Many owners of small family pools have no mains socket near the water and still clean the floor by hand. We want to offer them a cordless pool floor cleaner that works alone under water.

1. It cleans flat floors of up to 35 m² (7 × 5 m) under as much as 1.5 m of water, and turns back by itself at walls.
2. One charge lasts 60 minutes.
3. Its rating is 7.4 V, 26.6 W and IP68. It takes our existing 8.4 V, 1.5 A charger, whose plug fits two 2.5 mm pins, 8 mm apart, in a keyed pocket of 17 × 9 mm.
4. It holds 2 litres (2 kg) of leaves, sand and silt, and keeps back grains of 0.1 mm. Dirt stays inside when it stops.
5. It is at most 350 mm long and wide and 190 mm high, and weighs at most 3.2 kg dry.
6. Dropped in, it sinks and lands the right way up. The owner can find it and raise it from the pool's edge, then lift it out with one hand while it is still full of water.
7. The owner opens, empties and closes it without tools, and sees from outside how full it is.
8. The owner can adjust its course to the shape of the pool.
9. A worn or jammed pump wheel can be changed with a screwdriver, without opening any sealed electrics.
10. It withstands chlorinated water, sand and summer sun, and leaves no marks on a vinyl liner.
11. We expect to sell 40,000 a year.

The designer's answer:

## What an hour on the floor asks

At 26.6 W and 7.4 V the current is 3.6 A. A pack of four 18650 cells holds 4 Ah, and 4 / 3.6 = 1.1 h.

The brushes sweep a band 221 mm wide. At an estimated 16 m/min that is 3.5 m² a minute, so 35 m² takes ten minutes and an hour allows six passes. That should be enough for a cleaner that simply runs to and fro.

The heaviest load is lifting out: 28 N of machine and 40 N of water and dirt, so I design for 70 N. At 1.5 m the water presses on the sealed parts with 0.15 bar.

## One pump for suction and drive

| Choice | Taken | Rejected | Why it loses |
|---|---|---|---|
| Drive | Pump jet, free wheels | Geared wheels | The robot weighs about 2 N under water. At a friction of 0.5, driven wheels pull 1 N, and their shafts need more seals |
| Reversal | Outlet head turned by the water | Motor in the head | A second motor and another seal |
| Sealed pod | Hung through the dirt tray | Above the filters | Its bottom rises from 10 to 70 mm, and the height from 170 to 230 mm |
| Lower mesh | Raised 13 mm above its seat | Flat on the seat | The dirt's depth falls from 50.5 to 37.5 mm, and 2.1 litres to about 1.5 |
| Guide wheels | Set by hand | Free castors | The leading one would run ahead of its pivot and swing round |

The pump moves about 1 litre a second. The barred outlet leaves about 515 mm² at its narrowest, so the jet runs at 1.9 m/s and ideally pushes with 1.9 N. I count on 1.3 N.

At 65% efficiency the motor gives 17.3 W. At 3,400 rpm (356 rad/s) that is 0.049 N m, against an estimated need of 0.045. Those 8% are too few to trust: the pump's torque has to be measured, and the impeller trimmed if it asks more. The impeller sits directly on the motor's shaft and runs on the motor's own bearings.

## Turning back at a wall

Each main wheel has two magnets. A potted Hall sensor reads those of one wheel through the tray's wall, so no hole is needed. When the pulses stop, the controller pauses the pump.

A catch in the head then drops. The pump restarts at 40% speed, and its swirl turns the head past the catch. At full speed, pressure under the catch's flange lifts it 3 mm into the path of the head's stops, which ends the half turn.

I estimate 0.9 N of lift at full speed. Pressure follows the square of speed, so 40% gives 0.9 × 0.16 = 0.14 N. The spring presses with 0.21 N at rest and 0.30 N lifted, which separates the two states. If the wheel still does not turn, the controller repeats the step.

## From the floor to the filters

Two inlets of 17 × 60 mm lie between brush rows. Their raised mouths have flaps that fall shut when the flow stops. Water rises through a 150 µm mesh and then a 70 µm mesh, passes twelve ports in the shell and twelve ducts in the crown, and reaches the impeller.

The gap between pod and tray tube is 0.7 mm wide, or 210 mm². Open, it would bypass the roughly 2,000 mm² of inlets, so a foam ring closes it.

## Keeping the pod dry

Dome and battery cover meet on a 2.5 mm O-ring squeezed by 24%. Two lip seals with grease between them guard the shaft.

The motor loses 9.3 W. Its face sits on a stainless plate that the pumped water touches between two O-rings. I estimate 5 K/W through the plate beside 10 K/W through the air, so the can warms by about 30 K.

Two contacts sense water, so the pump does not run dry. Switch and charging port are in the pod's bottom face, under the robot.

## Wheels, course and lifting

The main wheels are 85 mm across. The guide rollers stand 2 mm higher, 132.5 mm from the centre, so the robot leans 0.9° onto one of them and the main wheels stay down. Each fork clicks into seven positions, up to 15° either way.

Four steel slugs of 30 g low in the tray add about 1 N under water and help it land upright. A float on a cord marks the robot, and the owner raises it by the cord.

A flap in the top then serves as the handle. With 70 N straight up, 26 mm from its hinge, each arm bends most where it joins the flap: 35 N × 18 mm / 54 mm³ = 12 MPa, where ASA yields at about 45. The corner there is drawn sharp and needs a radius before release.

## Pieces for 40,000 a year

This volume pays for moulds, so walls have draft.

| Pieces | Material | Process |
|---|---|---|
| Tray | PC | Injection moulded, slides for the wheel wells |
| Crown, head cover, floor, outlet, knob | PC | Injection moulded; outlet welded on |
| Shell, trim, handhold flap | ASA | Injection moulded; slides for the shell's clip seats |
| Dome, battery cover | PC-ABS | Moulded round contacts and pins |
| Wheels, caps, filter frames, flap keeper, battery clamps | ABS | Injection moulded; frames round their meshes |
| Treads, brushes, inlet flaps | TPE | Injection moulded; treads over the wheels |
| Clips, forks, stems, rollers, wheel pins, core, catch, slip ring | Acetal | Injection moulded |
| Impeller | PP-GF30 | Injection moulded |
| Port plug | Silicone | Press moulded |
| Meshes; tube seal, battery pads | Polyester fabric; foam | Die cut |
| Motor plate; trim weights; catch spring | 316 steel | Stamped; sawn; coiled |
| Charging pins; water contacts | Brass C260; 316 steel | Cold headed |
| Float halves | HDPE | Injection moulded, welded |
| Board | FR4 | Etched, reflowed |

I buy the motor, pack, shaft seals, O-rings, switch, connectors, Hall sensor, magnets and stainless fasteners.

## Leads

All leads except the wheel sensor's stay inside the pod. That one enters through a sealed M8 socket. Leads from the battery cover lie once round the cup, so the cover can stand beside the dome while it is plugged in. No two board connectors are alike.

## Assembly and service

The pod is plugged up, closed and leak tested first. It drops into the shell, and six long screws clamp shell, pod and crown together. Impeller, slip ring, catch, core and head follow from above. The tray is built separately and joined by four clips.

To change the impeller, the owner prises off the knob and removes the head's screw, three core screws and the impeller's screw. The pod stays shut.

## Check against the brief

| Need | Verdict |
|---|---|
| 1. 35 m², turning back | To be tested: travel speed and catch lift are estimates |
| 2. 60 minutes | Met with a new pack: 1.1 h; an aged one misses below 90% of its capacity, so it needs cells of more than 2 Ah |
| 3. Rating and charger | 7.4 V and 26.6 W met; the port's draft takes 0.2 mm off its 17 × 9 mm at the end and must widen it instead; IP68 to be tested |
| 4. Dirt | Volume met: about 2.1 litres, a thin margin, and 70 µm mesh; filling and retention to be tested |
| 5. Size and mass | Met: 315 × 315 × 170 mm of 350 × 350 × 190, 2.85 kg of 3.2 |
| 6. Landing and lifting | Handle's arms sized for 70 N; its hinge, the clips, landing and raising to be tested |
| 7. Emptying | Met: four hand clips, clear tray |
| 8. Course | Met: ±15° in 5° steps |
| 9. Pump wheel | Met: five screws |
| 10. Water, sun, liner | To be tested |
| 11. Volume | Met by moulding, stamping and heading: a hardened mould lasts about a million shots |

Three weak spots stay open. The weight of 2 N under water leaves little grip if a current catches the robot; if it slides, the trim weights must grow. The lean brings the leading brush row to 0.7 mm above the floor; if it drags, its fingers must be shorter. The catch depends on a lift of only about 0.5 N at the top of its travel, against 0.3 N of spring, so it goes into the tank first, and gets a wider flange if it hangs.

design.py (build123d, millimetres) builds the pieces and their assembly, and ends with product, the parts list, where each made piece names the folder of its shop programs. Its other words: bodies: what moves as one, the first standing still; joins: how the copies of a body hold; joints: a tree, each at 0 in the pose drawn; after: joints that move first; holds_by: the pair that keeps a setting, or hand, or load; flexible: thin and springy; stops: copies that meet at the end of a range; followers: pushed along until they touch; rolls: how it runs on the floor; springs: their two ends; cables: drawn only; order: each copy with the way it comes from, and how far; show: about six seconds of the product at work; comes_out: pulls right out; along: threaded on before the wire is fixed; beside: lies by the product; limbs: a latch, tab or flap that bends as part of its piece; carries: the load of its use; yearly: how many are made in a year; spec: the ratings, loads, sizes and flows of such a product; turn: leaves its place by turning; drives: what moves each axis; tools: tool points with their payload. Part 1 of 3:

FILE: design.py
"""Cordless jet-driven pool floor cleaner. x is the way it travels, y the main axle, z is up."""

from functools import cache
from math import asin, atan2, cos, degrees, hypot, radians, sin, tan

from build123d import *


# ---- Moulding and screws
WALL = 3.5
THIN_WALL = 2.4
CROWN_WALL = 3.2
RIB = 2.2
DRAFT = 0.6
CORNER_R, ROOT_R = 1.1, 0.6  # in the corners between walls, and at the roots of ribs
PLAY = 0.3  # on the diameter of wet plain bearings
SEAL_PRESS = 0.25  # on the rubber outside of the shaft seals
GLUE = 0.1  # on the diameter of glued seats
SCREW_D = 2.9  # ISO 7049 pan-head screws for plastics
PILOT_D, PC_PILOT_D = 2.3, 2.5  # the wider one in polycarbonate
CLEAR_D, COARSE_D = 3.3, 3.6  # the wider one (ISO 273 coarse) where the screws of two mouldings stand far apart
BOSS_D = 6.4
BOSS_DEPTH = 9
WASHER_D, WASHER_T = 9, 0.8  # ISO 7093 M3
GROOVE_DEPTH, GROOVE_W = 0.76, 1.36  # of an O-ring's groove, in cords

# ---- Tray
FLOOR_Z = 10
RIM_Z = 55.5
FOOT_R = 145
WAIST_R, WAIST_Z = 146.2, 27
BULGE_R, BULGE_Z, BULGE_FILLET = 154.4, 37.5, 24
RIM_R = 155
SEAT_R, SEAT_Z, SEAT_W = 153, 51, 2.7  # the filter's seat runs unbroken round the wall and every housing
TUBE_R, TUBE_Z = 48.1, 70
TUBE_OUTSIDE_R, TUBE_RIB_R = 50.2, 56
WELL_R, WELL_Y = 46, 121
HOOD_R, HOOD_Y, HOOD_LAP, PLINTH_W, PLINTH_Y = 48.6, 118.4, 1.4, 50.5, 116.2
STEP_X, STEP_W, STEP_SEAT = 145, 17, 2.5  # behind the clips
WELL_RIBS = (-31, -21, -11, 11, 21, 31)
AXLE_BOSS_Y, AXLE_BORE_D = 125.3, 10.2
INLET_X, INLET_Y, INLET_W, INLET_L = 71.5, -50, 17, 60
MOUTH_Z, MOUTH_SLOPE = 33, 27
BRUSH_ROWS = (57, 85.3)
BRUSH_L, BRUSH_PITCH, BRUSH_T, BRUSH_TOP, BRUSH_TIP = 59.4, 62, 4.2, 23, 2
FINGERS, FINGER_GAP, FINGER_T, FINGER_ROOT = 4, 5, 0.8, 13
RECESS_X, RECESS_R, RECESS_Z, RECESS_LIP = 119, 28.5, 34, 28
GUARD_X, GUARD_W, GUARD_FLARE, GUARD_T = 91.5, 27, 34.5, 2.6
CUP_AT, CUP_Z = (112, 48), 24
WEIGHT_D, WEIGHT_H = 22, 10
TRAY_CORNER_R, POCKET_CORNER_R, SEAT_CORNER_R, ROOF_BLEND_R = 1.7, 0.9, 0.5, 148.5

# ---- Inlet flaps
INLET_HINGE_X, INLET_FLAP_T, INLET_STUB_D, INLET_OPEN = BRUSH_ROWS[1], 2, 3.4, 40
INLET_HINGE_Z = MOUTH_Z + (INLET_HINGE_X - INLET_X) * tan(radians(MOUTH_SLOPE)) + INLET_FLAP_T / 2 / cos(radians(MOUTH_SLOPE))
INLET_POST_Y = INLET_L / 2 + 5.5

# ---- Wheels
WHEEL_R, WHEEL_W, TRACK = 42.5, 30, 282
SHOULDER_R, POCKETS, POCKET_W = 40.4, 24, 4.4
DRUM_R, RING_R0, RING_R1, RING_T = 36.8, 32, 34.5, 1.5
CAP_R, CAP_SEAT_Z, CAP_RISE, CAP_FIELD_R = 15.3, 8.5, 1.5, 11
CAP_LEG_ARC, CAP_LEG_T, CAP_BARB = 22, 1.2, 0.55
CAP_LEG_W, CAP_LEG_TAPER = 6.4, 4  # at its root, and the lean of its sides
CAP_GATE_Y = 14.65
AXLE_D, AXLE_HOLLOW_D = 12, 4.6
CIRCLIP_GROOVE_D, CIRCLIP_D, CIRCLIP_T = 8, 16, 1  # DIN 6799
SPOKES = 6
MAGNET_D, MAGNET_H, MAGNET_R, MAGNET_Z = 8, 5, 26, -14
PIVOT_X, PIVOT_D, PIVOT_TOP, PIVOT_FLOAT, STEER = 121, 7, 47, 0.1, 15
ROLLER_R, ROLLER_W, TRAIL = 14, 10, 11.5
ROCK = 2  # under both rollers as it stands level: it leans 0.9 degrees onto the leading one, and the main wheels never leave the floor
ROLLER_PIN_D, ROLLER_PIN_L, ROLLER_PIN_HOLE_D = 4, 28, 3.95
FORK_W, FORK_TAIL, FORK_NOSE, FORK_TOP, FORK_FLOOR = 14.4, -24.5, 17.6, 31, 22
FORK_SCREWS = (-18.8, -10.8)
STEER_PEG_D, STEER_PEG_X = 4, -14
DETENT_X, DETENT_Y, DETENT_L, DETENT_DEPTH, DETENT_PRESS, DETENT_STEP = -18.5, 9.7, 2.2, 0.7, 0.05, 5
LEAF_ROOT, LEAF_TIP, LEAF_W, LEAF_SLOT, LEAF_GIVE = -4, -20.4, 3.2, 1, 4

# ---- Filters
FILTER_T, FRAME_W, SPOKE_W, MESH_T, MESH_INSET = 3, 12, 8, 0.3, 6
FINE_Z, FINE_INSET, FILTER_RIB = TUBE_Z - FILTER_T, 2.5, 5
STANDARD_Z, STANDARD_INSET, FILTER_WALL_INSET = FINE_Z - FILTER_T, 1.5, 5
FILTER_PLAY, FILTER_BORE_R, FILTER_COLLAR_T = 0.6, 50.6, 1.7
FILTER_POST_R, FILTER_POST_W = 76, 11
STANDARD_GATE, FINE_GATE, GATE_POCKET_D, GATE_POCKET_DEPTH = (0, 109.5), (20, 112.3), 5.5, 0.6  # where the frames are fed

# ---- Shell
SKIRT_R = 155.6
EDGE_Z = 92
TRIM_R0, TRIM_Z0, TRIM_R1, TRIM_Z1, TRIM_T, TRIM_GAP = 141.6, 102.3, 147.5, 98, 2.2, 0.6
TRIM_PEGS, TRIM_PEG_D, TRIM_SLOT_L = (-30, 0, 30), 2.5, 3.4
DECK_R, DECK_Z = 110, 106
DECK_SEAM_R, SEAM_W, SEAM_DEPTH = 108.6, 0.6, 0.4
SLOPE_R, SLOPE_Z = 141, 102.8
THROAT_R, PORT_R = 68, 16
SHELL_RIBS = (-23, -10, 10, 23)
CORD_R, CORD_ANGLE, CORD_HOLE_D = 124, 22, 4.5
SENSOR_Y, SENSOR_PITCH, SENSOR_Z, SENSOR_TIP = 104.5, 12, 94, FINE_Z + FILTER_T + 0.5
KEY_ANGLE, KEY_R, KEY_W = 186, 65, 3  # the pod goes into the shell one way only
CROWN_PEG_ANGLE, CROWN_PEG_R, CROWN_PEG_D = 195, 100.8, 2.4  # and so does the crown

# ---- Clips and handhold flap, measured along the radius that they lie on
CLIP_W, CLIP_BOTTOM, CLIP_X, CLIP_Z, CLIP_STUB_D, CLIP_OPEN = 28, 23.5, 152.6, 73.5, 3.8, 90
CLIP_HEEL, WINDOW_Z, LEDGE_Z = 4.5, 80.5, 52.5
BARB, BARB_X, BARB_Y = 0.45, 1.27, 16
CLIP_BACK, HOOK_X, HOOK_LAND, HOOK_W, HOOK_T = 0.3, -5.2, -3, 26.8, 2.8
LATCH_X, LATCH_T, LATCH_Z, LATCH_GIVE, NOSE_X, NOSE, NOSE_L = -0.8, 2.8, 30, 3, -3.9, 1.1, 4
BEAD_X, BEAD_Y = -2, 13.9
HATCH_ANGLE, HATCH_ARC, HATCH_R, HATCH_T, HATCH_OPEN = 45, 40, 139.5, 2.3, 45
HATCH_X, HATCH_Z, HATCH_STUB_D, HATCH_STUB_L, ARM_Y, ARM_T = 98, 99.6, 5, 4.2, 21, 12
NECK_R0, NECK_T, FLAP_RIB_DROP, HATCH_LEDGE_ARC, TAB_LEAN = 13.1, 5.2, 8, 2, 0.3
KEEPER_Y, KEEPER_Z, KEEPER_W, KEEPER_T = 13, 95.6, 12, 3.5

# ---- Crown
LOBES, LOBE_R, LOBE_W, LOBE_FOOT = 12, 81, 15.3, 21.6
LOBE_AXIS_R, LOBE_AXIS_Z, LOBE_REACH = 68.5, 108, 28
COLLAR_R, COLLAR_Z = 67, 140
EYE_R, BOWL_Z, NECK_R, NECK_Z = 15.5, 132, 36, 145
POST_R, POST_Z = 62.5, 122
POST_SLOT_W, POST_SLOT_DEPTH, TOWER_D = 6.4, 0.8, 8.4
STAY_R, STAY_Z, STAY_ANGLES = 23, 146.3, (0, 125, -125)  # uneven, so that core and catch fit only with their pawls across the travel

# ---- Head
HEAD_R, HEAD_FLOOR_Z, HEAD_Z, HEAD_TOP = 59.3, 143.6, 146, 169
NOZZLE_W, NOZZLE_X, OUTLET_X = 17.6, 80, 88
HEAD_POST_R, HEAD_POSTS = 49, (24, 114, -114, -24)
DISH_R, DISH_Z, KNOB_R, KNOB_TOP, KNOB_SEAT_R = 25.7, 165.3, 13.7, 170, 11.7
KNOB_LEG_X, KNOB_LEG_W, KNOB_BARB, KNOB_T, HUB_T = 8.5, 5, 0.45, 1.5, 2.2
LID_Z, LID_X, LID_NOTCH_W = 161.5, 62, 9
VENTS, VENT_W, VENT_L = (67, 74.5), 3, 20
BARS, BAR_T = (152.8, 159.8), 1.5
CORE_R, CORE_Z0, CORE_Z1, CORE_DECK, FLUTES = 27.5, 148, 162.3, 158.7, 8
LEG_D, SPINDLE_TOP = 6.2, 164.7
THRUST_D, THRUST_T, HEAD_FLOAT = 10, 0.5, 0.7
HUB_Z = SPINDLE_TOP - THRUST_T - HEAD_FLOAT
CATCH_T, CATCH_LIFT, CATCH_HOLE_R, PAWL_R, PAWL_W, PAWL_L = 2, 3, 17, 16, 3, 5
CATCH_R, CATCH_FLANGE_R, CATCH_DROP, CATCH_SLOT_GAP, CATCH_SLOT_LEAN = CORE_R - 2.9, 28.6, 3.5, 0.6, 5
CATCH_Z = STAY_Z - CATCH_DROP
SPRING_D, SPRING_WIRE, SPRING_COILS, SPRING_FREE = 8.2, 0.3, 5, 15.5  # 0.21 N at rest and 0.30 N lifted
SLIP_R, SLIP_T, SLIP_PLAY = 38.2, 1.3, 0.5

# ---- Pump
IMPELLER_R, IMPELLER_H, VANES, VANE_GAP = 18.5, 9.9, 6, 1
IMPELLER_Z = BOWL_Z + THIN_WALL + VANE_GAP
VANE_T, VANE_WRAP = 1.8, 60  # the vanes leave the rim at 21 degrees
SLINGER_D, SLINGER_GAP = 11.4, 0.9
SEAL_D, SEAL_H, SEAL_Z, SEALS = 11, 4, 121.6, 2
MOTOR_D, MOTOR_L, MOTOR_Z, MOTOR_PILOT_D, MOTOR_PILOT_H, MOTOR_HOLES = 36, 50, 115, 13, 4.5, 25  # 545 can motor
SHAFT_D, SHAFT_L, SHAFT_FLAT, SHAFT_FLAT_L, SHAFT_TAP = 5, 26, 2.1, 7, 8
PLATE_R, PLATE_T, PLATE_HOLES, PLATE_EAR_R = 33.5, 2, (24, 27.5), 5.5
PLATE_RINGS, PLATE_CORD = (35, 58), 2  # bores of the O-rings inside and outside the wetted ring of the motor plate
PLATE_GROOVES = 1.45, GROOVE_DEPTH * PLATE_CORD  # their grooves' depths: the inner one is shallower, as the dome's middle lifts off the plate under its ring
WINDOWS, WINDOW_ARC, WINDOW_R0, WINDOW_R1 = 6, 52, 21, 27.5

# ---- Pod
DOME_R, DOME_Z, DOME_TOP, FLANGE_R = 54.6, 102, 123.5, 67.4
POD_R, POD_FLANGE_R, POD_FLANGE_T = 47.4, 58, 4.2
POD_WIDE_R, TUBE_SEAL_T, TUBE_SEAL_GAP, TUBE_SEAL_R0, TUBE_SEAL_R1 = 51.8, 4, 2.8, 48.2, 52.4
ORING_BORE, ORING_CORD = 105, 2.5
SWITCH_Y, SWITCH_Z, SWITCH_D, DISH_FOOT = -26.5, 13.5, 12, 18.7
PORT_Y, PORT_W, PORT_L, PORT_Z, PORT_PITCH, GRIP_Z = 37, 17, 9, 24, 8, 14.3
STRAP_W, STRAP_END, STRAP_PEG_Y, STRAP_T = 9.5, 12, 17.5, 1.5
PLUG_BEAD, PLUG_PLAY, PLUG_ROOM = 0.4, 0.15, 4  # its beads' press and its body's play on each side, and the air left behind it
PLUG_BEADS, PLUG_LAND, PLUG_RAMP, PLUG_VENT_W = (0.9, 3.4), 0.4, 1.2, 2
PIN_D, PIN_COLLAR_D, PIN_COLLAR_T, PIN_TAIL, PIN_NOSE, PIN_Z = 2.5, 4, 1, 9, 9, 26.5
CONTACT_X, CONTACT_PITCH, CONTACT_Z, CONTACT_NOSE, CONTACT_BOSS_D = -40, 10, 119, 4.5, 7.4
TERMINAL_D, TERMINAL_L, TERMINAL_GRIP = 3.6, 9, 5
SOCKET_Z, SOCKET_D, SOCKET_Y, SOCKET_WALL, SOCKET_SEAT_D, SOCKET_ANGLE = 86.5, 12, 50.8, 3.6, 18, 105
PACK_L, PACK_W, PACK_Y, PACK_Z = 68, 37, 2, 17  # four 18650 cells
CLAMP_X, CLAMP_SPAN, CLAMP_W, CLAMP_Z, PAD_T, PAD_GAP = 24, 53, 9, 26, 2, 1.4
CLAMP_INSIDE, CLAMP_SPLAY = 18.3, 3.5  # half width under its bridge, and the lean of its legs
BOARD_R, BOARD_HOLE_R, BOARD_T, BOARD_Z, BOARD_SCREW_R, BOARD_NOTCH = 44, 20.5, 1.6, 104, 38, 16
BOARD_SCREWS = (30, 150, 270)
# Connectors on the board, no two alike: series, ways, radius and angle of the place
SERIES = {"VH": (3.96, 8.5, 16.5), "XH": (2.5, 5.8, 9.8), "PH": (2, 4.5, 8)}  # pitch, depth and mated height
SOCKETS = {"battery": ("VH", 3, 33, 0), "switch": ("VH", 4, 33, -58), "motor": ("VH", 2, 33, -118), "charge": ("XH", 2, 36, 55),
           "wheel": ("PH", 3, 27, 120), "water": ("PH", 2, 26, 180)}

# ---- Float
FLOAT_R, FLOAT_TUBE, FLOAT_WALL, FLOAT_EYE_X = 43, 6, 1.5, 27
FLOAT_AT = (-25, 222)

SEAM = 7  # where a full turn begins, clear of ribs and bosses
ORIGIN = [Location()]
ADD, CUT, KEEP, ASIDE = Mode.ADD, Mode.SUBTRACT, Mode.INTERSECT, Mode.PRIVATE


# ======== Sketches and features

def lean(height):
    """How far a drafted wall of that height leans in."""
    return abs(height) * tan(radians(DRAFT))


def polar(r, angle):
    return r * cos(radians(angle)), r * sin(radians(angle))


def around(count, start=0, r=0):
    """Places spread evenly about the upright axis, each with its x pointing outward."""
    return [Rot(0, 0, start + 360 * k / count) * Pos(r, 0) for k in range(count)]


def outline(points, plane=Plane.XY):
    """A closed sketch through points (x, y) or (x, y, corner radius)."""
    with BuildSketch(plane) as sketch:
        Polygon(*[p[:2] for p in points], align=None)
        for x, y, r in (p for p in points if len(p) == 3):
            fillet(sketch.vertices().sort_by_distance((x, y, 0))[0], r)
    return sketch.sketch


def both_sides(half):
    """Points of an outline and their mirror images across the x axis."""
    return [*half, *[(p[0], -p[1], *p[2:]) for p in reversed(half)]]


def box(x0, x1, y0, y1, *corner):
    return [(x0, y0, *corner), (x1, y0, *corner), (x1, y1, *corner), (x0, y1, *corner)]


def wedge(a, b, root, tip):
    """The section of a rib from a to b at its root, which narrows by the draft toward its tip."""
    return [(a, root), (b, root), (b - lean(tip - root), tip), (a + lean(tip - root), tip)]


def place(feature, at, mode):
    if mode is not ASIDE:
        with Locations(*at):
            add(feature, mode=mode)
    return feature


def turned(points, at=ORIGIN, mode=ADD, arc=360):
    """A section (r, z) revolved about z; a part of a turn lies evenly about x."""
    section = outline(points, Plane.XZ.rotated((0, 0, -arc / 2 if arc < 360 else SEAM)))
    return place(revolve(section, Axis.Z, arc, mode=ASIDE), at, mode)


def raised(plan, root, tip, at=ORIGIN, mode=ADD, draft=DRAFT):
    """A plan (points or a sketch) extruded from its root to its tip, narrowing by the draft."""
    sketch, way = outline(plan) if isinstance(plan, list) else plan, (0, 0, 1 if tip > root else -1)
    prism = extrude(sketch.moved(Pos(0, 0, root)), abs(tip - root), dir=way, mode=ASIDE).solid()
    if draft:
        prism = prism.draft([f for f in prism.faces() if abs(f.normal_at().Z) < 0.5], Plane((0, 0, root), z_dir=way), draft)
    return place(prism, at, mode)


def post(d, root, tip, at=ORIGIN, mode=ADD):
    """A drafted round boss or cored hole, d across at its tip."""
    return turned([(0, root), (d / 2 + lean(tip - root), root), (d / 2, tip), (0, tip)], at, mode)


def rod(d, z0, z1, at=ORIGIN, mode=ADD):
    return turned(box(0, d / 2, z0, z1), at, mode)


def pilot(mouth, end, at=ORIGIN, d=PILOT_D):
    """The cored hole for a thread-forming screw, with its lead-in."""
    lead, taper = 0.5 if end > mouth else -0.5, lean(end - mouth) / 2
    turned([(0, mouth), (d / 2 + 0.3, mouth), (d / 2 + taper, mouth + lead), (d / 2 - taper, end), (0, end)], at, CUT)


def block(side, front, at=ORIGIN, mode=ADD):
    """A feature with the outline side (x, z) and the outline front (y, z)."""
    with BuildPart() as feature:
        extrude(outline(side, Plane.XZ), 200, both=True)
        extrude(outline(front, Plane.YZ), 200, both=True, mode=KEEP)
    return place(feature.part, at, mode)


def across(side, y0, y1, at=ORIGIN, mode=ADD):
    """An outline (x, z), as points or a sketch, extruded from y0 to y1."""
    section = outline(side, Plane.XZ) if isinstance(side, list) else side
    return place(extrude(section.moved(Pos(0, y0, 0)), y1 - y0, dir=(0, 1, 0), mode=ASIDE), at, mode)


def creases(piece, where=lambda p: True):
    """The sharp inside corners of a piece, as far as their middles lie where they are asked for."""
    seen, found = {}, []
    for face in piece.faces():
        for edge in face.edges():
            middle, other = edge @ 0.5, seen.setdefault(edge, face)
            if other is not face and where(middle) and other.normal_at(middle).cross(face.normal_at(middle)).dot(edge % 0.5) > 0.25:
                found.append(edge)
    return found


def arch(r, low):
    """A round arch of radius r about the origin, on legs that reach down to low."""
    with BuildSketch() as sketch:
        Circle(r)
        Rectangle(2 * r, -low, align=(Align.CENTER, Align.MAX))
    return sketch.sketch


OUTWARD = Location(Plane.YZ)  # z along +x, y upward
ALONG_Y = Rot(-90, 0, 0)  # z along +y
ENDS, SIDES, CORNERS = around(2), around(2, 90), around(4, 45)
AXLES = [side * Pos(0, 0, WHEEL_R) * OUTWARD for side in SIDES]
PIVOTS = around(2, 0, PIVOT_X)
INLETS = [end * Pos(0, INLET_Y) for end in ENDS]
BRUSHES = [inlet * Pos(x, s * BRUSH_PITCH / 2) for inlet in INLETS for x in BRUSH_ROWS for s in (-1, 1)]
CUPS = [Pos(sx * CUP_AT[0], sy * CUP_AT[1]) for sx in (-1, 1) for sy in (-1, 1)]
LOBE_PLACES = around(LOBES, 180 / LOBES)
POSTS, COVER_SCREWS = around(6, 0, POST_R), around(6, 30, POST_R)
STAYS = [Rot(0, 0, a) * Pos(STAY_R, 0) for a in STAY_ANGLES]
KEY, CROWN_PEG = Rot(0, 0, KEY_ANGLE), Pos(*polar(CROWN_PEG_R, CROWN_PEG_ANGLE))
HATCH = Rot(0, 0, HATCH_ANGLE)
KEEPER_SCREWS = [Pos(HATCH_X, s * KEEPER_Y) for s in (-1, 1)]
SENSOR_SCREWS = [Pos(s * SENSOR_PITCH / 2, SENSOR_Y) for s in (-1, 1)]
HEAD_SCREWS = [Rot(0, 0, a) * Pos(HEAD_POST_R, 0) for a in HEAD_POSTS]
PLATE_SCREWS = [Pos(sx * PLATE_HOLES[0], sy * PLATE_HOLES[1]) for sx in (-1, 1) for sy in (-1, 1)]
MOTOR_SCREWS = around(2, 0, MOTOR_HOLES / 2)
BOARD_POSTS = [Pos(*polar(BOARD_SCREW_R, a)) for a in BOARD_SCREWS]
CONTACTS = [Pos(CONTACT_X, s * CONTACT_PITCH / 2) for s in (-1, 1)]
PORT_PINS = [Pos(s * PORT_PITCH / 2, PORT_Y) for s in (-1, 1)]
PIN_PLACES = [pin * Pos(0, 0, PIN_Z) for pin in PORT_PINS]
CONTACT_PLACES = [contact * Pos(0, 0, CONTACT_Z) * Rot(180, 0, 0) for contact in CONTACTS]
CLAMPS = [Pos(s * CLAMP_X, PACK_Y) for s in (-1, 1)]
CLAMP_SCREWS = [clamp * foot for clamp in CLAMPS for foot in around(2, 90, CLAMP_SPAN / 2)]
SOCKET_SIDE = Rot(0, 0, SOCKET_ANGLE - 90)
SOCKET = SOCKET_SIDE * Pos(0, 0, SOCKET_Z) * ALONG_Y
MAGNETS = around(2, 90, MAGNET_R)
DETENT = Pos(DETENT_X, DETENT_Y) * Rot(0, 0, degrees(atan2(DETENT_Y, DETENT_X)) + 90)  # y along the radius of the fork's swing


# ======== Tray and what it carries

def mouth_z(x):
    """Height of the sloping mouth of an inlet."""
    return MOUTH_Z + (x - INLET_X) * tan(radians(MOUTH_SLOPE))


def guard_plan(grow=0):
    """The wall round a guide wheel's pivot, on which the filter lies."""
    return both_sides([(GUARD_X - grow, GUARD_W + 0.9 * grow, GUARD_W - 1 + grow), (160, GUARD_FLARE + grow)])


def recess_plan(grow=0):
    r = RECESS_R + grow
    return both_sides([(RECESS_X - r, r, r - 0.2), (131 - 0.65 * grow, r, 14 - grow), (139 - 0.75 * grow, 46 + 0.7 * grow, 10 + grow), (156, 56.5 + 1.15 * grow)])


def tooth(height):
    """Section of the steering detent's tooth and notches, from their flat tip down."""
    foot = 0.15 + height * tan(radians(35))
    return [(-0.15, 0), (0.15, 0), (foot, -height), (-foot, -height)]


@cache
def tray_housings():
    """Everything that stands in the tray against its wall, trimmed to the wall and to the shell above it."""
    low, top, lap = FLOOR_Z + WALL / 2, WHEEL_R + HOOD_R + 1, SKIRT_R - WALL + HOOD_LAP
    with BuildPart(mode=ASIDE) as hood:
        rod(2 * HOOD_R, HOOD_Y - 1, 160, [Pos(0, 0, WHEEL_R) * OUTWARD])
        raised(box(HOOD_Y, 170, -60, 60), SEAT_Z - 1, top, mode=KEEP)
    floor, foot = box(TUBE_OUTSIDE_R - 1, 170, low, FLOOR_Z + WALL), lean(SEAT_Z - low)
    with BuildPart(mode=ASIDE) as brush_ribs:
        turned(floor)
        raised(box(-BRUSH_T, BRUSH_T, -BRUSH_PITCH - 1.2, BRUSH_PITCH + 1.2), low, BRUSH_TOP + THIN_WALL, [inlet * Pos(x, 0) for inlet in INLETS for x in BRUSH_ROWS])
        fillet(creases(brush_ribs), CORNER_R)
    roof = RECESS_Z + WALL
    with BuildPart(mode=ASIDE) as blend:
        turned([(ROOF_BLEND_R - 3, roof - 0.5), (ROOF_BLEND_R, roof + 0.3, TRAY_CORNER_R), (ROOF_BLEND_R + 2, roof + 3.3), (160, roof + 3.3), (160, roof - 0.5)], arc=60)
        raised(recess_plan(WALL - 0.3), low, SEAT_Z, mode=KEEP)
    with BuildPart() as housings:
        # Ribbed plinths at the main wheels and steps behind the clips, which carry the filter, and the housings of the guide wheels, all rounded into the floor
        turned(floor)
        raised(box(PLINTH_Y - foot, 160, -PLINTH_W - foot, PLINTH_W + foot), low, SEAT_Z, SIDES)
        raised(box(PLINTH_Y - 2.4, PLINTH_Y + 1, -RIB / 2, RIB / 2), low, SEAT_Z, [side * Pos(0, y) for side in SIDES for y in WELL_RIBS])
        raised(box(STEP_X - STEP_SEAT - foot, 160, -STEP_W - STEP_SEAT - foot, STEP_W + STEP_SEAT + foot), low, SEAT_Z, CORNERS)
        raised(recess_plan(WALL), low, roof, ENDS)
        fillet(creases(housings), TRAY_CORNER_R)
        # Walls on the guide wheels' housings
        raised(guard_plan(), RECESS_Z, SEAT_Z, ENDS)
        raised(guard_plan(-GUARD_T), SEAT_Z, roof, ENDS, CUT)
        fillet(creases(housings, lambda p: abs(p.Z - roof) < 0.01), CORNER_R)
        # Hoods over the main wheels, the tops of the steps, hollow ribs for the brushes, and blends from the housings' roofs into the wall
        place(hood.part, SIDES, ADD)
        raised(box(STEP_X, 160, -STEP_W, STEP_W), SEAT_Z - 1, RIM_Z, CORNERS)
        fillet(creases(housings, lambda p: abs(p.Z - SEAT_Z) < 0.01), SEAT_CORNER_R)
        add(brush_ribs.part)
        place(blend.part, ENDS, ADD)
        turned([(0, low), (FOOT_R - 1.4, low), (WAIST_R - 1.5, WAIST_Z + 0.6), (BULGE_R - 1.5, BULGE_Z + 0.3, BULGE_FILLET - 1.5), (RIM_R - 1.2, RIM_Z),
                (lap, RIM_Z), (lap - 0.4, top), (0, top)], mode=KEEP)
    return housings.part


@cache
def make_tray():
    top, seat = FLOOR_Z + WALL, SEAT_R - SEAT_W
    with BuildPart() as tray:
        # Floor, bulged wall with the filter's seat, and central tube with ribs under the filter's hub
        turned([(TUBE_R, FLOOR_Z), (FOOT_R, FLOOR_Z, 1.5), (WAIST_R, WAIST_Z, 4), (BULGE_R, BULGE_Z, BULGE_FILLET), (RIM_R, RIM_Z), (SEAT_R + 0.1, RIM_Z),
                (SEAT_R, SEAT_Z, SEAT_CORNER_R), (seat, SEAT_Z), (seat - 0.2, BULGE_Z + 0.3, BULGE_FILLET - WALL), (WAIST_R - WALL, WAIST_Z + 1, 7), (FOOT_R - WALL + 0.2, top, 1),
                (TUBE_OUTSIDE_R + lean(TUBE_Z - top), top, 0.8), (TUBE_OUTSIDE_R, TUBE_Z), (TUBE_R + lean(TUBE_Z - FLOOR_Z) + 0.3, TUBE_Z), (TUBE_R + lean(TUBE_Z - FLOOR_Z), TUBE_Z - 0.6)])
        add(tray_housings())
        raised(box(TUBE_OUTSIDE_R - 0.6, TUBE_RIB_R, -RIB / 2 - 0.2, RIB / 2 + 0.2), top - 1, SEAT_Z, CORNERS)
        # Wheel wells, cored under the seat, with gusseted bosses for the wheel pins
        well = raised(arch(WELL_R + lean(160 - WELL_Y), -60), 160, WELL_Y, mode=ASIDE)
        place(well.fillet(POCKET_CORNER_R, well.edges().group_by(Axis.Z)[0]), AXLES, CUT)
        back = PLINTH_Y + WALL
        raised(box(1 - WELL_R, WELL_R - 1, -60, SEAT_Z - WALL - WHEEL_R, 2), WELL_Y, back, AXLES, CUT)
        turned([(0, back - 1), (8.9, back - 1), (7.6, AXLE_BOSS_Y), (0, AXLE_BOSS_Y)], AXLES)
        across([(6, back - 1), (17, back - 1), (17, WELL_Y + 0.6), (6, WELL_Y + 3)], -1, 1, [axle * spoke for axle in AXLES for spoke in around(6)])
        turned([(0, PLINTH_Y - 1), (AXLE_BORE_D / 2, PLINTH_Y - 1), (AXLE_BORE_D / 2, AXLE_BOSS_Y - 0.4), (AXLE_BORE_D / 2 + 0.4, AXLE_BOSS_Y), (0, AXLE_BOSS_Y)], AXLES, CUT)
        # Two ribs beside each clip, the ledge that it hooks under, and a bead on each rib for its latches
        block([(FOOT_R - 0.4, CLIP_BOTTOM), (RIM_R - 1.5, CLIP_BOTTOM), (RIM_R - 1.1, RIM_Z), (STEP_X + 0.2, RIM_Z), (STEP_X + 0.2, SEAT_Z - 1), (FOOT_R - 0.4, SEAT_Z - 1)],
              wedge(-CLIP_W / 2 - 3.4, CLIP_W / 2 + 3.4, RIM_Z, CLIP_BOTTOM), CORNERS)
        lip, side = CLIP_X - 0.8, CLIP_W / 2 + 0.8
        block([(WAIST_R, 20), (WAIST_R + 0.5, LEDGE_Z), (lip - 0.4, LEDGE_Z), (lip, LEDGE_Z + 0.4), (lip + 0.1, 57), (160, 57), (160, 20)], wedge(-side, side, 20, 57), CORNERS, CUT)
        for s in (-1, 1):
            crest = BEAD_Y - lean(LEDGE_Z - LATCH_Z)
            raised([(-1.9, s * (crest + 1.6)), (-0.3, s * crest), (0.3, s * crest), (1.9, s * (crest + 1.6))], LEDGE_Z + 0.5, CLIP_BOTTOM, [corner * Pos(CLIP_X + BEAD_X, 0) for corner in CORNERS])
        # Recesses of the guide wheels, with pivot bosses, steering stops and the notches of the detent
        with BuildPart(mode=CUT) as recesses:
            raised(recess_plan(), FLOOR_Z - 1, RECESS_Z, ENDS)
            fillet(recesses.edges().group_by(Axis.Z)[-1], POCKET_CORNER_R)
            turned([(FOOT_R, RECESS_LIP), (170, RECESS_LIP), (170, RECESS_Z + 1), (FOOT_R - 5, RECESS_Z + 1), (FOOT_R - 0.2, RECESS_Z - 0.2, POCKET_CORNER_R)], mode=CUT)
        post(PIVOT_D + 5, RECESS_Z + 1, PIVOT_TOP, PIVOTS)
        fillet(creases(tray, lambda p: hypot(abs(p.X) - PIVOT_X, p.Y) < PIVOT_D), CORNER_R)
        turned([(0, RECESS_Z), (PIVOT_D / 2 + 0.8, RECESS_Z), ((PIVOT_D + PLAY) / 2 + lean(PIVOT_TOP - RECESS_Z), RECESS_Z + 0.5), ((PIVOT_D + PLAY) / 2, PIVOT_TOP), (0, PIVOT_TOP)], PIVOTS, CUT)
        post(STEER_PEG_D, RECESS_Z + 1, FORK_TOP, [pivot * Rot(0, 0, -s * STEER) * Pos(STEER_PEG_X, s * (FORK_W + STEER_PEG_D / 2 + 0.04)) for pivot in PIVOTS for s in (-1, 1)])
        across(tooth(DETENT_DEPTH + 0.05), -DETENT_L / 2 - 0.4, DETENT_L / 2 + 0.4,
               [pivot * Rot(0, 0, a) * DETENT * Pos(0, 0, RECESS_Z + DETENT_DEPTH) for pivot in PIVOTS for a in range(-STEER, STEER + 1, DETENT_STEP)], CUT)
        # Raised inlets with cradles for the flaps
        x0, x1, y = INLET_X - INLET_W / 2, INLET_X + INLET_W / 2, INLET_L / 2
        out0, out1 = x0 - THIN_WALL, x1 + THIN_WALL
        block([(out0 - lean(mouth_z(out0) - top), top - 1), (out1 + lean(mouth_z(out1) - top), top - 1), (out1, mouth_z(out1)), (out0, mouth_z(out0))],
              wedge(-y - WALL, y + WALL, top - 1, mouth_z(out1)), INLETS)
        raised(box(x0, x1, -y, y, 2), FLOOR_Z, mouth_z(out1) + 1, INLETS, CUT)
        cradles = [inlet * Pos(INLET_HINGE_X, s * INLET_POST_Y) for inlet in INLETS for s in (-1, 1)]
        raised(box(-3.8, 3.8, -1.5, 1.5), BRUSH_TOP + 1, INLET_HINGE_Z + 3, cradles)
        rod(INLET_STUB_D + 0.2, -2, 2, [cradle * Pos(0, 0, INLET_HINGE_Z) * ALONG_Y for cradle in cradles], CUT)
        throat = INLET_STUB_D / 2 - 0.13
        across([(-throat, 0), (throat, 0), (throat, 1.6), (2.3, 3.1), (-2.3, 3.1), (-throat, 1.6)], -2, 2, [cradle * Pos(0, 0, INLET_HINGE_Z) for cradle in cradles], CUT)
        # Grooves for the brushes
        raised(box(-BRUSH_T / 2, BRUSH_T / 2, -BRUSH_L / 2, BRUSH_L / 2), FLOOR_Z, BRUSH_TOP, BRUSHES, CUT)
        # Round cups beside the guide wheels
        post(WEIGHT_D + 2 * THIN_WALL, top - 1, CUP_Z, CUPS)
        fillet(creases(tray, lambda p: min((p - cup.position - (0, 0, top)).length for cup in CUPS) < WEIGHT_D / 2 + THIN_WALL + 0.5), POCKET_CORNER_R)
        turned([(0, top), ((WEIGHT_D + GLUE) / 2, top), ((WEIGHT_D + GLUE) / 2 + lean(CUP_Z - top), CUP_Z - 0.6), (WEIGHT_D / 2 + 0.8, CUP_Z), (0, CUP_Z)], CUPS, CUT)
    return tray.part


@cache
def make_trim_weight():
    """Slug that makes the flooded robot land on its wheels."""
    with BuildPart() as weight:
        Cylinder(WEIGHT_D / 2, WEIGHT_H, align=(Align.CENTER, Align.CENTER, Align.MIN))
    return weight.part


@cache
def make_brush():
    """Strip of four thin fingers with gaps for the dirt; a whole row folds under 0.1 N a millimetre. Two barbs a side hold its back in the tray's groove."""
    half, back, blade, pitch = BRUSH_L / 2, BRUSH_T / 2 + 0.05, FINGER_T / 2, (BRUSH_L + FINGER_GAP) / FINGERS
    with BuildPart() as brush:
        barbs = [point for z in (FINGER_ROOT + 2, FINGER_ROOT + 6) for point in ((back, z), (back + 0.35, z), (back, z + 2))]
        side = [(blade, BRUSH_TIP), (blade, FINGER_ROOT), (back, FINGER_ROOT + 1), *barbs, (back, BRUSH_TOP - 1), (1.2, BRUSH_TOP)]
        across([*side, *[(-x, z) for x, z in reversed(side)]], -half, half)
        across(box(-3, 3, 0, FINGER_ROOT), -FINGER_GAP / 2, FINGER_GAP / 2, [Pos(0, (k - FINGERS / 2) * pitch) for k in range(1, FINGERS)], CUT)
    return brush.part


@cache
def make_inlet_flap():
    """Lies on an inlet's mouth; the hinge is the y axis, and the heel stops it against the inlet's wall."""
    t, half = INLET_FLAP_T / 2, INLET_POST_Y - 1.9
    reach = (INLET_HINGE_X - INLET_X + INLET_W / 2 + THIN_WALL) / cos(radians(MOUTH_SLOPE))
    past = radians(INLET_OPEN - MOUTH_SLOPE)
    heel = (INLET_HINGE_X - INLET_X - INLET_W / 2 - THIN_WALL - 0.1 - t * cos(past)) / sin(past)
    with BuildPart() as flap:
        raised(box(-reach, 0.1, -half, half, 0.8), -t, t, draft=0)
        rod(INLET_STUB_D, -INLET_POST_Y - 2, INLET_POST_Y + 2, [ALONG_Y])
        block(box(-t, t, -heel, 0), wedge(-10, 10, 0, -heel))
    return flap.part


def filter_plan(inset, corner=0):
    """The filters' outline, notched for the tray's housings, so far inside the standard filter's edge, which laps the seat by 1.4 or more."""
    gap = FILTER_PLAY + inset
    with BuildSketch() as plan:
        Circle(SEAT_R - gap)
        with Locations(*SIDES):
            add(outline(box(HOOD_Y - gap, 170, 0.6 - HOOD_R - gap, HOOD_R - 0.6 + gap)), mode=CUT)
        with Locations(*CORNERS):
            add(outline(box(STEP_X - gap, 170, -STEP_W - 0.4 - gap, STEP_W + 0.4 + gap)), mode=CUT)
        with Locations(*ENDS):
            add(outline(guard_plan(inset - GUARD_T)), mode=CUT)
        if corner:
            fillet([v for v in plan.vertices() if hypot(v.X, v.Y) > SEAT_R - gap - 0.01], corner)
    return plan.sketch


def mesh(inset):
    with BuildPart() as cloth:
        raised(filter_plan(inset + MESH_INSET), (FILTER_T - MESH_T) / 2, (FILTER_T + MESH_T) / 2, draft=0)
        rod(2 * (FILTER_BORE_R + MESH_INSET), 0, FILTER_T, mode=CUT)
    return cloth.part


def filter_windows(inset):
    """Opens a filter's plate into rim, hub ring and four spokes, which are moulded round its mesh."""
    raised(filter_plan(inset + FRAME_W), 0, FILTER_T, mode=CUT, draft=0)
    rod(2 * (FILTER_BORE_R + FRAME_W), 0, FILTER_T)
    raised(box(0, GUARD_X + GUARD_T - inset - FRAME_W + 1, -SPOKE_W / 2, SPOKE_W / 2), 0, FILTER_T, ENDS, draft=0)
    raised(box(0, HOOD_Y - inset - FRAME_W + 1, -SPOKE_W / 2, SPOKE_W / 2), 0, FILTER_T, SIDES, draft=0)
    rod(2 * FILTER_BORE_R, 0, FILTER_T, mode=CUT)
    add(mesh(inset), mode=CUT)


@cache
def make_standard_mesh():
    """Woven polyester, 150 micron."""
    return mesh(STANDARD_INSET)


@cache
def make_fine_mesh():
    """Woven polyester, 70 micron."""
    return mesh(FINE_INSET)


@cache
def make_standard_filter():
    """Its mesh stands on a wall above the flange that lies on the tray's seat, so that over two litres of dirt have room under it."""
    seat, wall = SEAT_Z - STANDARD_Z, FILTER_WALL_INSET
    with BuildPart() as frame:
        # Flange and plate, and the wall between them, which goes on below the flange as a rib
        raised(filter_plan(0), seat, seat + FILTER_T, draft=0)
        raised(filter_plan(wall, CORNER_R), seat, seat - FILTER_RIB)
        raised(filter_plan(wall, CORNER_R), seat + FILTER_T, FILTER_T)
        raised(filter_plan(wall + THIN_WALL, CORNER_R), seat - FILTER_RIB, 0, mode=CUT)
        fillet(creases(frame, lambda p: min(abs(p.Z - z) for z in (seat, seat + FILTER_T, 0)) < 0.01), ROOT_R)
        filter_windows(STANDARD_INSET)
        # Collar that stands on the ribs of the tray's tube
        turned(wedge(FILTER_BORE_R, FILTER_BORE_R + FILTER_COLLAR_T + 2 * lean(seat), 0, seat))
        fillet(creases(frame, lambda p: hypot(p.X, p.Y) < FILTER_BORE_R + MESH_INSET - 1), ROOT_R)
    return frame.part


@cache
def make_fine_filter():
    """Its hub ends level with the tray's tube, so that the pod's foam ring shuts the gap between them and presses both hubs down."""
    with BuildPart() as frame:
        # Plate, with a rib that stiffens its rim and fits round the standard filter's wall
        raised(filter_plan(FINE_INSET), 0, FILTER_T, draft=0)
        raised(filter_plan(FINE_INSET), 0, -FILTER_RIB)
        raised(filter_plan(FILTER_WALL_INSET - FILTER_PLAY, CORNER_R), -FILTER_RIB, 0, mode=CUT)
        fillet(creases(frame, lambda p: abs(p.Z) < 0.01), ROOT_R)
        filter_windows(FINE_INSET)
        # Pockets for the vestige of the standard filter's gate, whichever way round it lies
        rod(GATE_POCKET_D, 0, GATE_POCKET_DEPTH, [end * Pos(*STANDARD_GATE) for end in ENDS], CUT)
    return frame.part


# ======== Wheels; z is the axle and points outward

FACE_Z = WHEEL_W / 2
TREAD_KEYS = around(SPOKES)


@cache
def make_wheel():
    back, edge, bore = FACE_Z - 3, 2 - FACE_Z, (AXLE_D + PLAY) / 2
    end, web = AXLE_BOSS_Y + 0.3 - TRACK / 2, CAP_SEAT_Z - THIN_WALL
    with BuildPart() as wheel:
        # Face, drum, the cap's seat and the hub
        turned([(CAP_R + 0.4, FACE_Z), (DRUM_R, FACE_Z), (DRUM_R + lean(FACE_Z - edge), edge), (RING_R1 + 0.4, edge), (RING_R1 + 0.1, back, CORNER_R), (CAP_R + THIN_WALL, back, CORNER_R),
                (CAP_R + THIN_WALL - 0.1, web, CORNER_R), (bore + 2.7, web, CORNER_R), (bore + 2.4, end), (bore, end), (bore + lean(CAP_SEAT_Z - end), CAP_SEAT_Z - 0.5), (bore + 0.7, CAP_SEAT_Z),
                (CAP_R - 0.1, CAP_SEAT_Z, ROOT_R), (CAP_R - 0.1, CAP_SEAT_Z + 3), (CAP_R, FACE_Z - 0.5)])
        block([(bore + 1, edge + 1), (RING_R1 + 1.3, edge + 1), (RING_R1 + 1.3, back + 1), (CAP_R + 1, back + 1), (CAP_R + 1, web + 1), (bore + 1, web + 1)],
              wedge(-RIB / 2, RIB / 2, back + 1, edge + 1), around(SPOKES, 90))
        fillet(creases(wheel, lambda p: p.Z > edge + 1.1), ROOT_R)
        # Pockets for the magnets
        post(MAGNET_D + 3.2, back + 1, MAGNET_Z, MAGNETS)
        fillet(creases(wheel, lambda p: p.Z > edge + 1.1), ROOT_R)
        r, floor = (MAGNET_D + GLUE) / 2, MAGNET_Z + MAGNET_H
        turned([(0, MAGNET_Z), (r + 0.4, MAGNET_Z), (r, MAGNET_Z + 2), (r, floor), (r - 0.5, floor), (r - 0.5 - lean(back - floor), back), (0, back)], MAGNETS, CUT)
        # Windows for the legs of the cap
        turned(box(CAP_R - 2.6, CAP_R - 0.1, web, CAP_SEAT_Z + 1), ENDS, CUT, CAP_LEG_ARC + 4)
        # Groove and holes that key the tread
        turned([(RING_R0, FACE_Z), (RING_R0, FACE_Z - RING_T, ROOT_R), (RING_R1, FACE_Z - RING_T, ROOT_R), (RING_R1, FACE_Z)], mode=CUT)
        raised(box(RING_R0 + 0.2, RING_R1 - 0.2, -1.5, 1.5), back - CORNER_R, FACE_Z - 0.5, TREAD_KEYS, CUT, draft=0)
    return wheel.part


@cache
def make_tread():
    """Moulded over the wheel: it wraps the drum's edge and runs inside it to a ring in the face."""
    with BuildPart() as tread:
        with BuildSketch(Plane.XZ):
            with BuildLine():
                ThreePointArc((SHOULDER_R, FACE_Z), (WHEEL_R, 0), (SHOULDER_R, -FACE_Z))
                Polyline((SHOULDER_R, -FACE_Z), (RING_R1 + 0.45, -FACE_Z), (RING_R1 + 0.4, 2 - FACE_Z), (DRUM_R - 1, 2 - FACE_Z), (DRUM_R - 1, FACE_Z), (SHOULDER_R, FACE_Z))
            make_face()
        revolve(axis=Axis.Z)
        turned(box(RING_R0, RING_R1, FACE_Z - RING_T, FACE_Z))
        block([(RING_R0 + 0.45, -FACE_Z), (DRUM_R - 0.5, -FACE_Z), (DRUM_R - 0.5, FACE_Z - 1), (RING_R0 + 0.1, FACE_Z - 1)], wedge(-1.9, 1.9, FACE_Z - 1, -FACE_Z), TREAD_KEYS)
        add(make_wheel(), mode=CUT)
        # Two rows of pockets
        block([(SHOULDER_R + 0.3, 4.5), (WHEEL_R + 1, 4), (WHEEL_R + 1, FACE_Z), (SHOULDER_R + 0.1, FACE_Z)], wedge(-POCKET_W / 2, POCKET_W / 2, FACE_Z, 4),
              [spot * flip for spot in around(POCKETS, 180 / POCKETS) for flip in (Location(), Rot(180, 0, 0))], CUT)
    return tread.part

@cache
def make_hub_cap():
    r, top, root, hook = CAP_R - 0.2, FACE_Z + CAP_RISE, CAP_SEAT_Z + 3, CAP_SEAT_Z - THIN_WALL - 0.05
    with BuildPart() as cap:
        with BuildSketch(Plane.XZ):
            with BuildLine():
                TangentArc((0, top), (r - 0.4, FACE_Z), tangent=(1, 0))
                Polyline((r - 0.4, FACE_Z), (r, CAP_SEAT_Z + 3), (r, CAP_SEAT_Z + 0.5), (r - 0.5, CAP_SEAT_Z), (r - 1.9, CAP_SEAT_Z), (r - 2.2, FACE_Z - 1.7))
                TangentArc((0, top - 2), (r - 2.2, FACE_Z - 1.7), tangent=(1, 0))
                Line((0, top - 2), (0, top))
            make_face()
        revolve(axis=Axis.Z)
        fillet(creases(cap), CORNER_R)
        # Sunk round field in its face
        dip = CAP_RISE * (CAP_FIELD_R / (r - 0.4)) ** 2
        turned([(0, top - SEAM_DEPTH), (CAP_FIELD_R / 2, top - dip / 4 - SEAM_DEPTH, 25), (CAP_FIELD_R - 0.2, top - dip - SEAM_DEPTH), (CAP_FIELD_R + 0.2, top + 1), (0, top + 1)], mode=CUT)
        # A flat on its skirt keeps the gate's vestige off the wheel
        raised(box(-r, r, CAP_GATE_Y, r + 1), CAP_SEAT_Z, top, mode=CUT, draft=0)
        # Two tapered legs that snap behind the wheel's web
        turned(box(r - 3, r + 1, CAP_SEAT_Z, root), ENDS, CUT, CAP_LEG_ARC + 10)
        with BuildPart():
            turned([(r - CAP_LEG_T - 0.1, root), (r, root), (r + lean(root - hook), hook), (r + CAP_BARB, hook), (r + CAP_BARB, hook - 0.5), (r - 0.5, hook - 2.4), (r - CAP_LEG_T, hook - 2.4)], ENDS, arc=2 * CAP_LEG_ARC)
            raised(box(-2 * r, 2 * r, -CAP_LEG_W / 2, CAP_LEG_W / 2), root, hook - 3, mode=KEEP, draft=CAP_LEG_TAPER)
    return cap.part


WHEEL_PIN_HEAD = CAP_SEAT_Z + 0.3
WHEEL_PIN_STEP = AXLE_BOSS_Y - TRACK / 2
WHEEL_PIN_GROOVE = PLINTH_Y - 0.25 - TRACK / 2
WHEEL_PIN_TIP = WHEEL_PIN_GROOVE - CIRCLIP_T - 1.7
WHEEL_PIN_WEB = WHEEL_PIN_STEP + 6


@cache
def make_wheel_pin():
    """Axle, cored from both ends; its whole neck bears in the tray's boss (17 MPa with 100 N on the wheel), and an E-clip behind the wall keeps it in."""
    r, neck, top, hollow, groove = AXLE_D / 2, AXLE_BORE_D / 2 - 0.08, WHEEL_PIN_HEAD + THIN_WALL, AXLE_HOLLOW_D / 2, CIRCLIP_GROOVE_D / 2
    tip, web, flank = WHEEL_PIN_TIP, WHEEL_PIN_WEB, WHEEL_PIN_GROOVE - CIRCLIP_T - 0.05
    with BuildPart() as pin:
        turned([(0, web + THIN_WALL), (hollow + 0.7, web + THIN_WALL), (hollow + 0.7 + lean(top - web), top), (8.5, top), (8.5, WHEEL_PIN_HEAD), (r + lean(WHEEL_PIN_HEAD - WHEEL_PIN_STEP), WHEEL_PIN_HEAD), (r, WHEEL_PIN_STEP), (neck, WHEEL_PIN_STEP, 0.3),
                (neck, WHEEL_PIN_GROOVE), (groove, WHEEL_PIN_GROOVE), (groove, flank), (neck, flank), (neck, tip + 0.5), (neck - 0.5, tip),
                (hollow, tip), (hollow - lean(web - tip), web), (0, web)])
    return pin.part


# ======== Guide wheels; z is the pivot, x points out of the robot

FORK_FIXINGS = [Pos(x, 0) for x in FORK_SCREWS]
ROLLER_Z = ROLLER_R + ROCK
ROLLER_AXIS = Pos(TRAIL, 0, ROLLER_Z) * ALONG_Y
CHEEK_POCKET = [(-3.4, 4.4, 0.4), (1.6, 4.4, 0.4), (1.6, 10.4, 0.4)]  # from the roller's axis


@cache
def make_fork():
    low, gap, t = ROLLER_Z - 5.7, ROLLER_W / 2 + 0.9, RIB
    with BuildPart() as fork:
        across([(FORK_TAIL - 1, FORK_TOP), (FORK_TAIL - 1, FORK_FLOOR), (-1, FORK_FLOOR, 3), (TRAIL - 3.7, low, 5.5), (FORK_NOSE - 0.3, low, 5.5), (FORK_NOSE, FORK_TOP)], -FORK_W, FORK_W)
        raised(both_sides([(FORK_TAIL, FORK_W, 6), (FORK_NOSE + 2, FORK_W)]), FORK_TOP, low - 1, mode=KEEP)
        raised(box(TRAIL - ROLLER_R - 1.5, 30, -gap, gap), low - 1, FORK_TOP + 1, mode=CUT)
        # Tail and cheeks are hollowed from above
        raised(both_sides([(FORK_TAIL + t, FORK_W - t, 6 - t), (TRAIL - ROLLER_R - 1.5 - t, FORK_W - t)]), FORK_TOP, FORK_FLOOR + THIN_WALL, mode=CUT)
        over_pin = ROLLER_Z + ROLLER_PIN_D / 2 + 1.4
        hollow = [(-9, FORK_TOP), (-9, FORK_FLOOR + THIN_WALL), (0, FORK_FLOOR + THIN_WALL, 4), (TRAIL - 5, ROLLER_Z - 0.6), (TRAIL - 3.5, ROLLER_Z - 0.6), (TRAIL - 3.4, over_pin, 3),
                  (FORK_NOSE - t - 0.2, over_pin, 1), (FORK_NOSE - t, FORK_TOP)]
        for y0, y1 in ((gap + t - 0.2, FORK_W - t), (t - FORK_W, 0.2 - gap - t)):
            block(hollow, wedge(y0, y1, FORK_TOP, low), mode=CUT)
        rod(ROLLER_PIN_HOLE_D, -20, 20, [ROLLER_AXIS], CUT)
        turned([(0, FORK_W - 1.2), (ROLLER_PIN_D / 2 - 0.1, FORK_W - 1.2), (ROLLER_PIN_D / 2 + 0.9, FORK_W), (0, FORK_W)], [ROLLER_AXIS, ROLLER_AXIS * Rot(180, 0, 0)], CUT)
        for s in (-1, 1):
            across(CHEEK_POCKET, s * (FORK_W - 1), s * (FORK_W + 1), [Pos(TRAIL, 0, ROLLER_Z)], CUT)
        rod(CLEAR_D, FORK_FLOOR, FORK_TOP, FORK_FIXINGS, CUT)
    return fork.part


@cache
def make_fork_stem():
    """Lid of the fork, with the pivot that runs in the tray's boss. The owner sets the course by hand, straight or in steps to either side:
    a tooth on a leaf clicks into the tray's notches, where the leaf lies almost relaxed and does not creep.
    It holds some 300 N mm against the 5 N mm of the leading roller."""
    top, end = FORK_TOP + THIN_WALL, PIVOT_TOP + PIVOT_FLOAT
    with BuildPart() as stem:
        raised(both_sides([(FORK_TAIL, FORK_W, 6), (0, FORK_W)]), FORK_TOP, top, draft=0)
        rod(2 * FORK_W + 3, FORK_TOP, top)
        y0, y1 = DETENT_Y - LEAF_W / 2, DETENT_Y + LEAF_W / 2
        raised([(LEAF_ROOT, y0), (LEAF_TIP, y0, 0.6), (LEAF_TIP, y1, 0.6), (LEAF_ROOT, y1), (LEAF_ROOT, y1 + LEAF_SLOT), (LEAF_TIP - LEAF_SLOT, y1 + LEAF_SLOT, 1.6),
                (LEAF_TIP - LEAF_SLOT, y0 - LEAF_SLOT, 1.6), (LEAF_ROOT, y0 - LEAF_SLOT)], FORK_TOP, top, mode=CUT, draft=0)
        tip = RECESS_Z + DETENT_DEPTH + DETENT_PRESS
        across(tooth(tip - top), -DETENT_L / 2, DETENT_L / 2, [DETENT * Pos(0, 0, tip)])
        rod(PIVOT_D + 6, top, RECESS_Z)
        post(PIVOT_D, RECESS_Z, end)
        post(BOSS_D, FORK_TOP, FORK_FLOOR + THIN_WALL, FORK_FIXINGS)
        pilot(FORK_FLOOR + THIN_WALL, top, FORK_FIXINGS)
        pilot(end, end - BOSS_DEPTH - 1)
        post(3.2, FORK_TOP, end - BOSS_DEPTH - 1, mode=CUT)
    return stem.part


@cache
def make_roller():
    h, bore, rim = ROLLER_W / 2, (ROLLER_PIN_D + PLAY) / 2, ROLLER_R - 3.7
    with BuildPart() as roller:
        with BuildSketch(Plane.XZ):
            with BuildLine():
                ThreePointArc((rim + 0.8, h), (ROLLER_R, 0), (rim + 0.8, -h))
                half = [(rim + 0.8, h), (rim + 0.1, h), (rim, 1), (bore + 2.2, 1), (bore + 2.1, h + 0.5), (bore + 0.4, h + 0.5), (bore, h)]
                Polyline(*both_sides(half))
            make_face()
        revolve(axis=Axis.Z)
        raised(box(bore + 1, rim + 0.5, -0.8, 0.8), -h + 1.2, h - 1.2, around(5, 18), draft=0)
    return roller.part


# ======== Shell and what hangs on it

def deck_z(r):
    """Height of the shell's sloping top."""
    return DECK_Z - (r - DECK_R) * (DECK_Z - SLOPE_Z) / (SLOPE_R - DECK_R)


def trim_z(r):
    return TRIM_Z0 + (r - TRIM_R0) * (TRIM_Z1 - TRIM_Z0) / (TRIM_R1 - TRIM_R0)


def hatch_underside(x):
    return deck_z(x) - HATCH_T


def flap_edge_z(r):
    """Underside of the handhold flap at its two sides."""
    return deck_z(r) - 3.6 + 0.6 * (r - FLAP_R0 - 2.5) / (FLAP_R1 - FLAP_R0 - 2.5)


FLAP_R0, FLAP_R1 = DECK_R + 1.1, HATCH_R - 0.5
HATCH_LEDGE_R = HATCH_X + NECK_R0 + NECK_T + 1
TRIM_MID_R = (TRIM_R0 + TRIM_R1) / 2
TRIM_PEG_TIP = trim_z(TRIM_MID_R) - TRIM_T - 3.4
TRIM_PEG_PLACES = [Pos(*polar(TRIM_MID_R, a)) for a in TRIM_PEGS]
CORD_AT = polar(CORD_R, CORD_ANGLE)
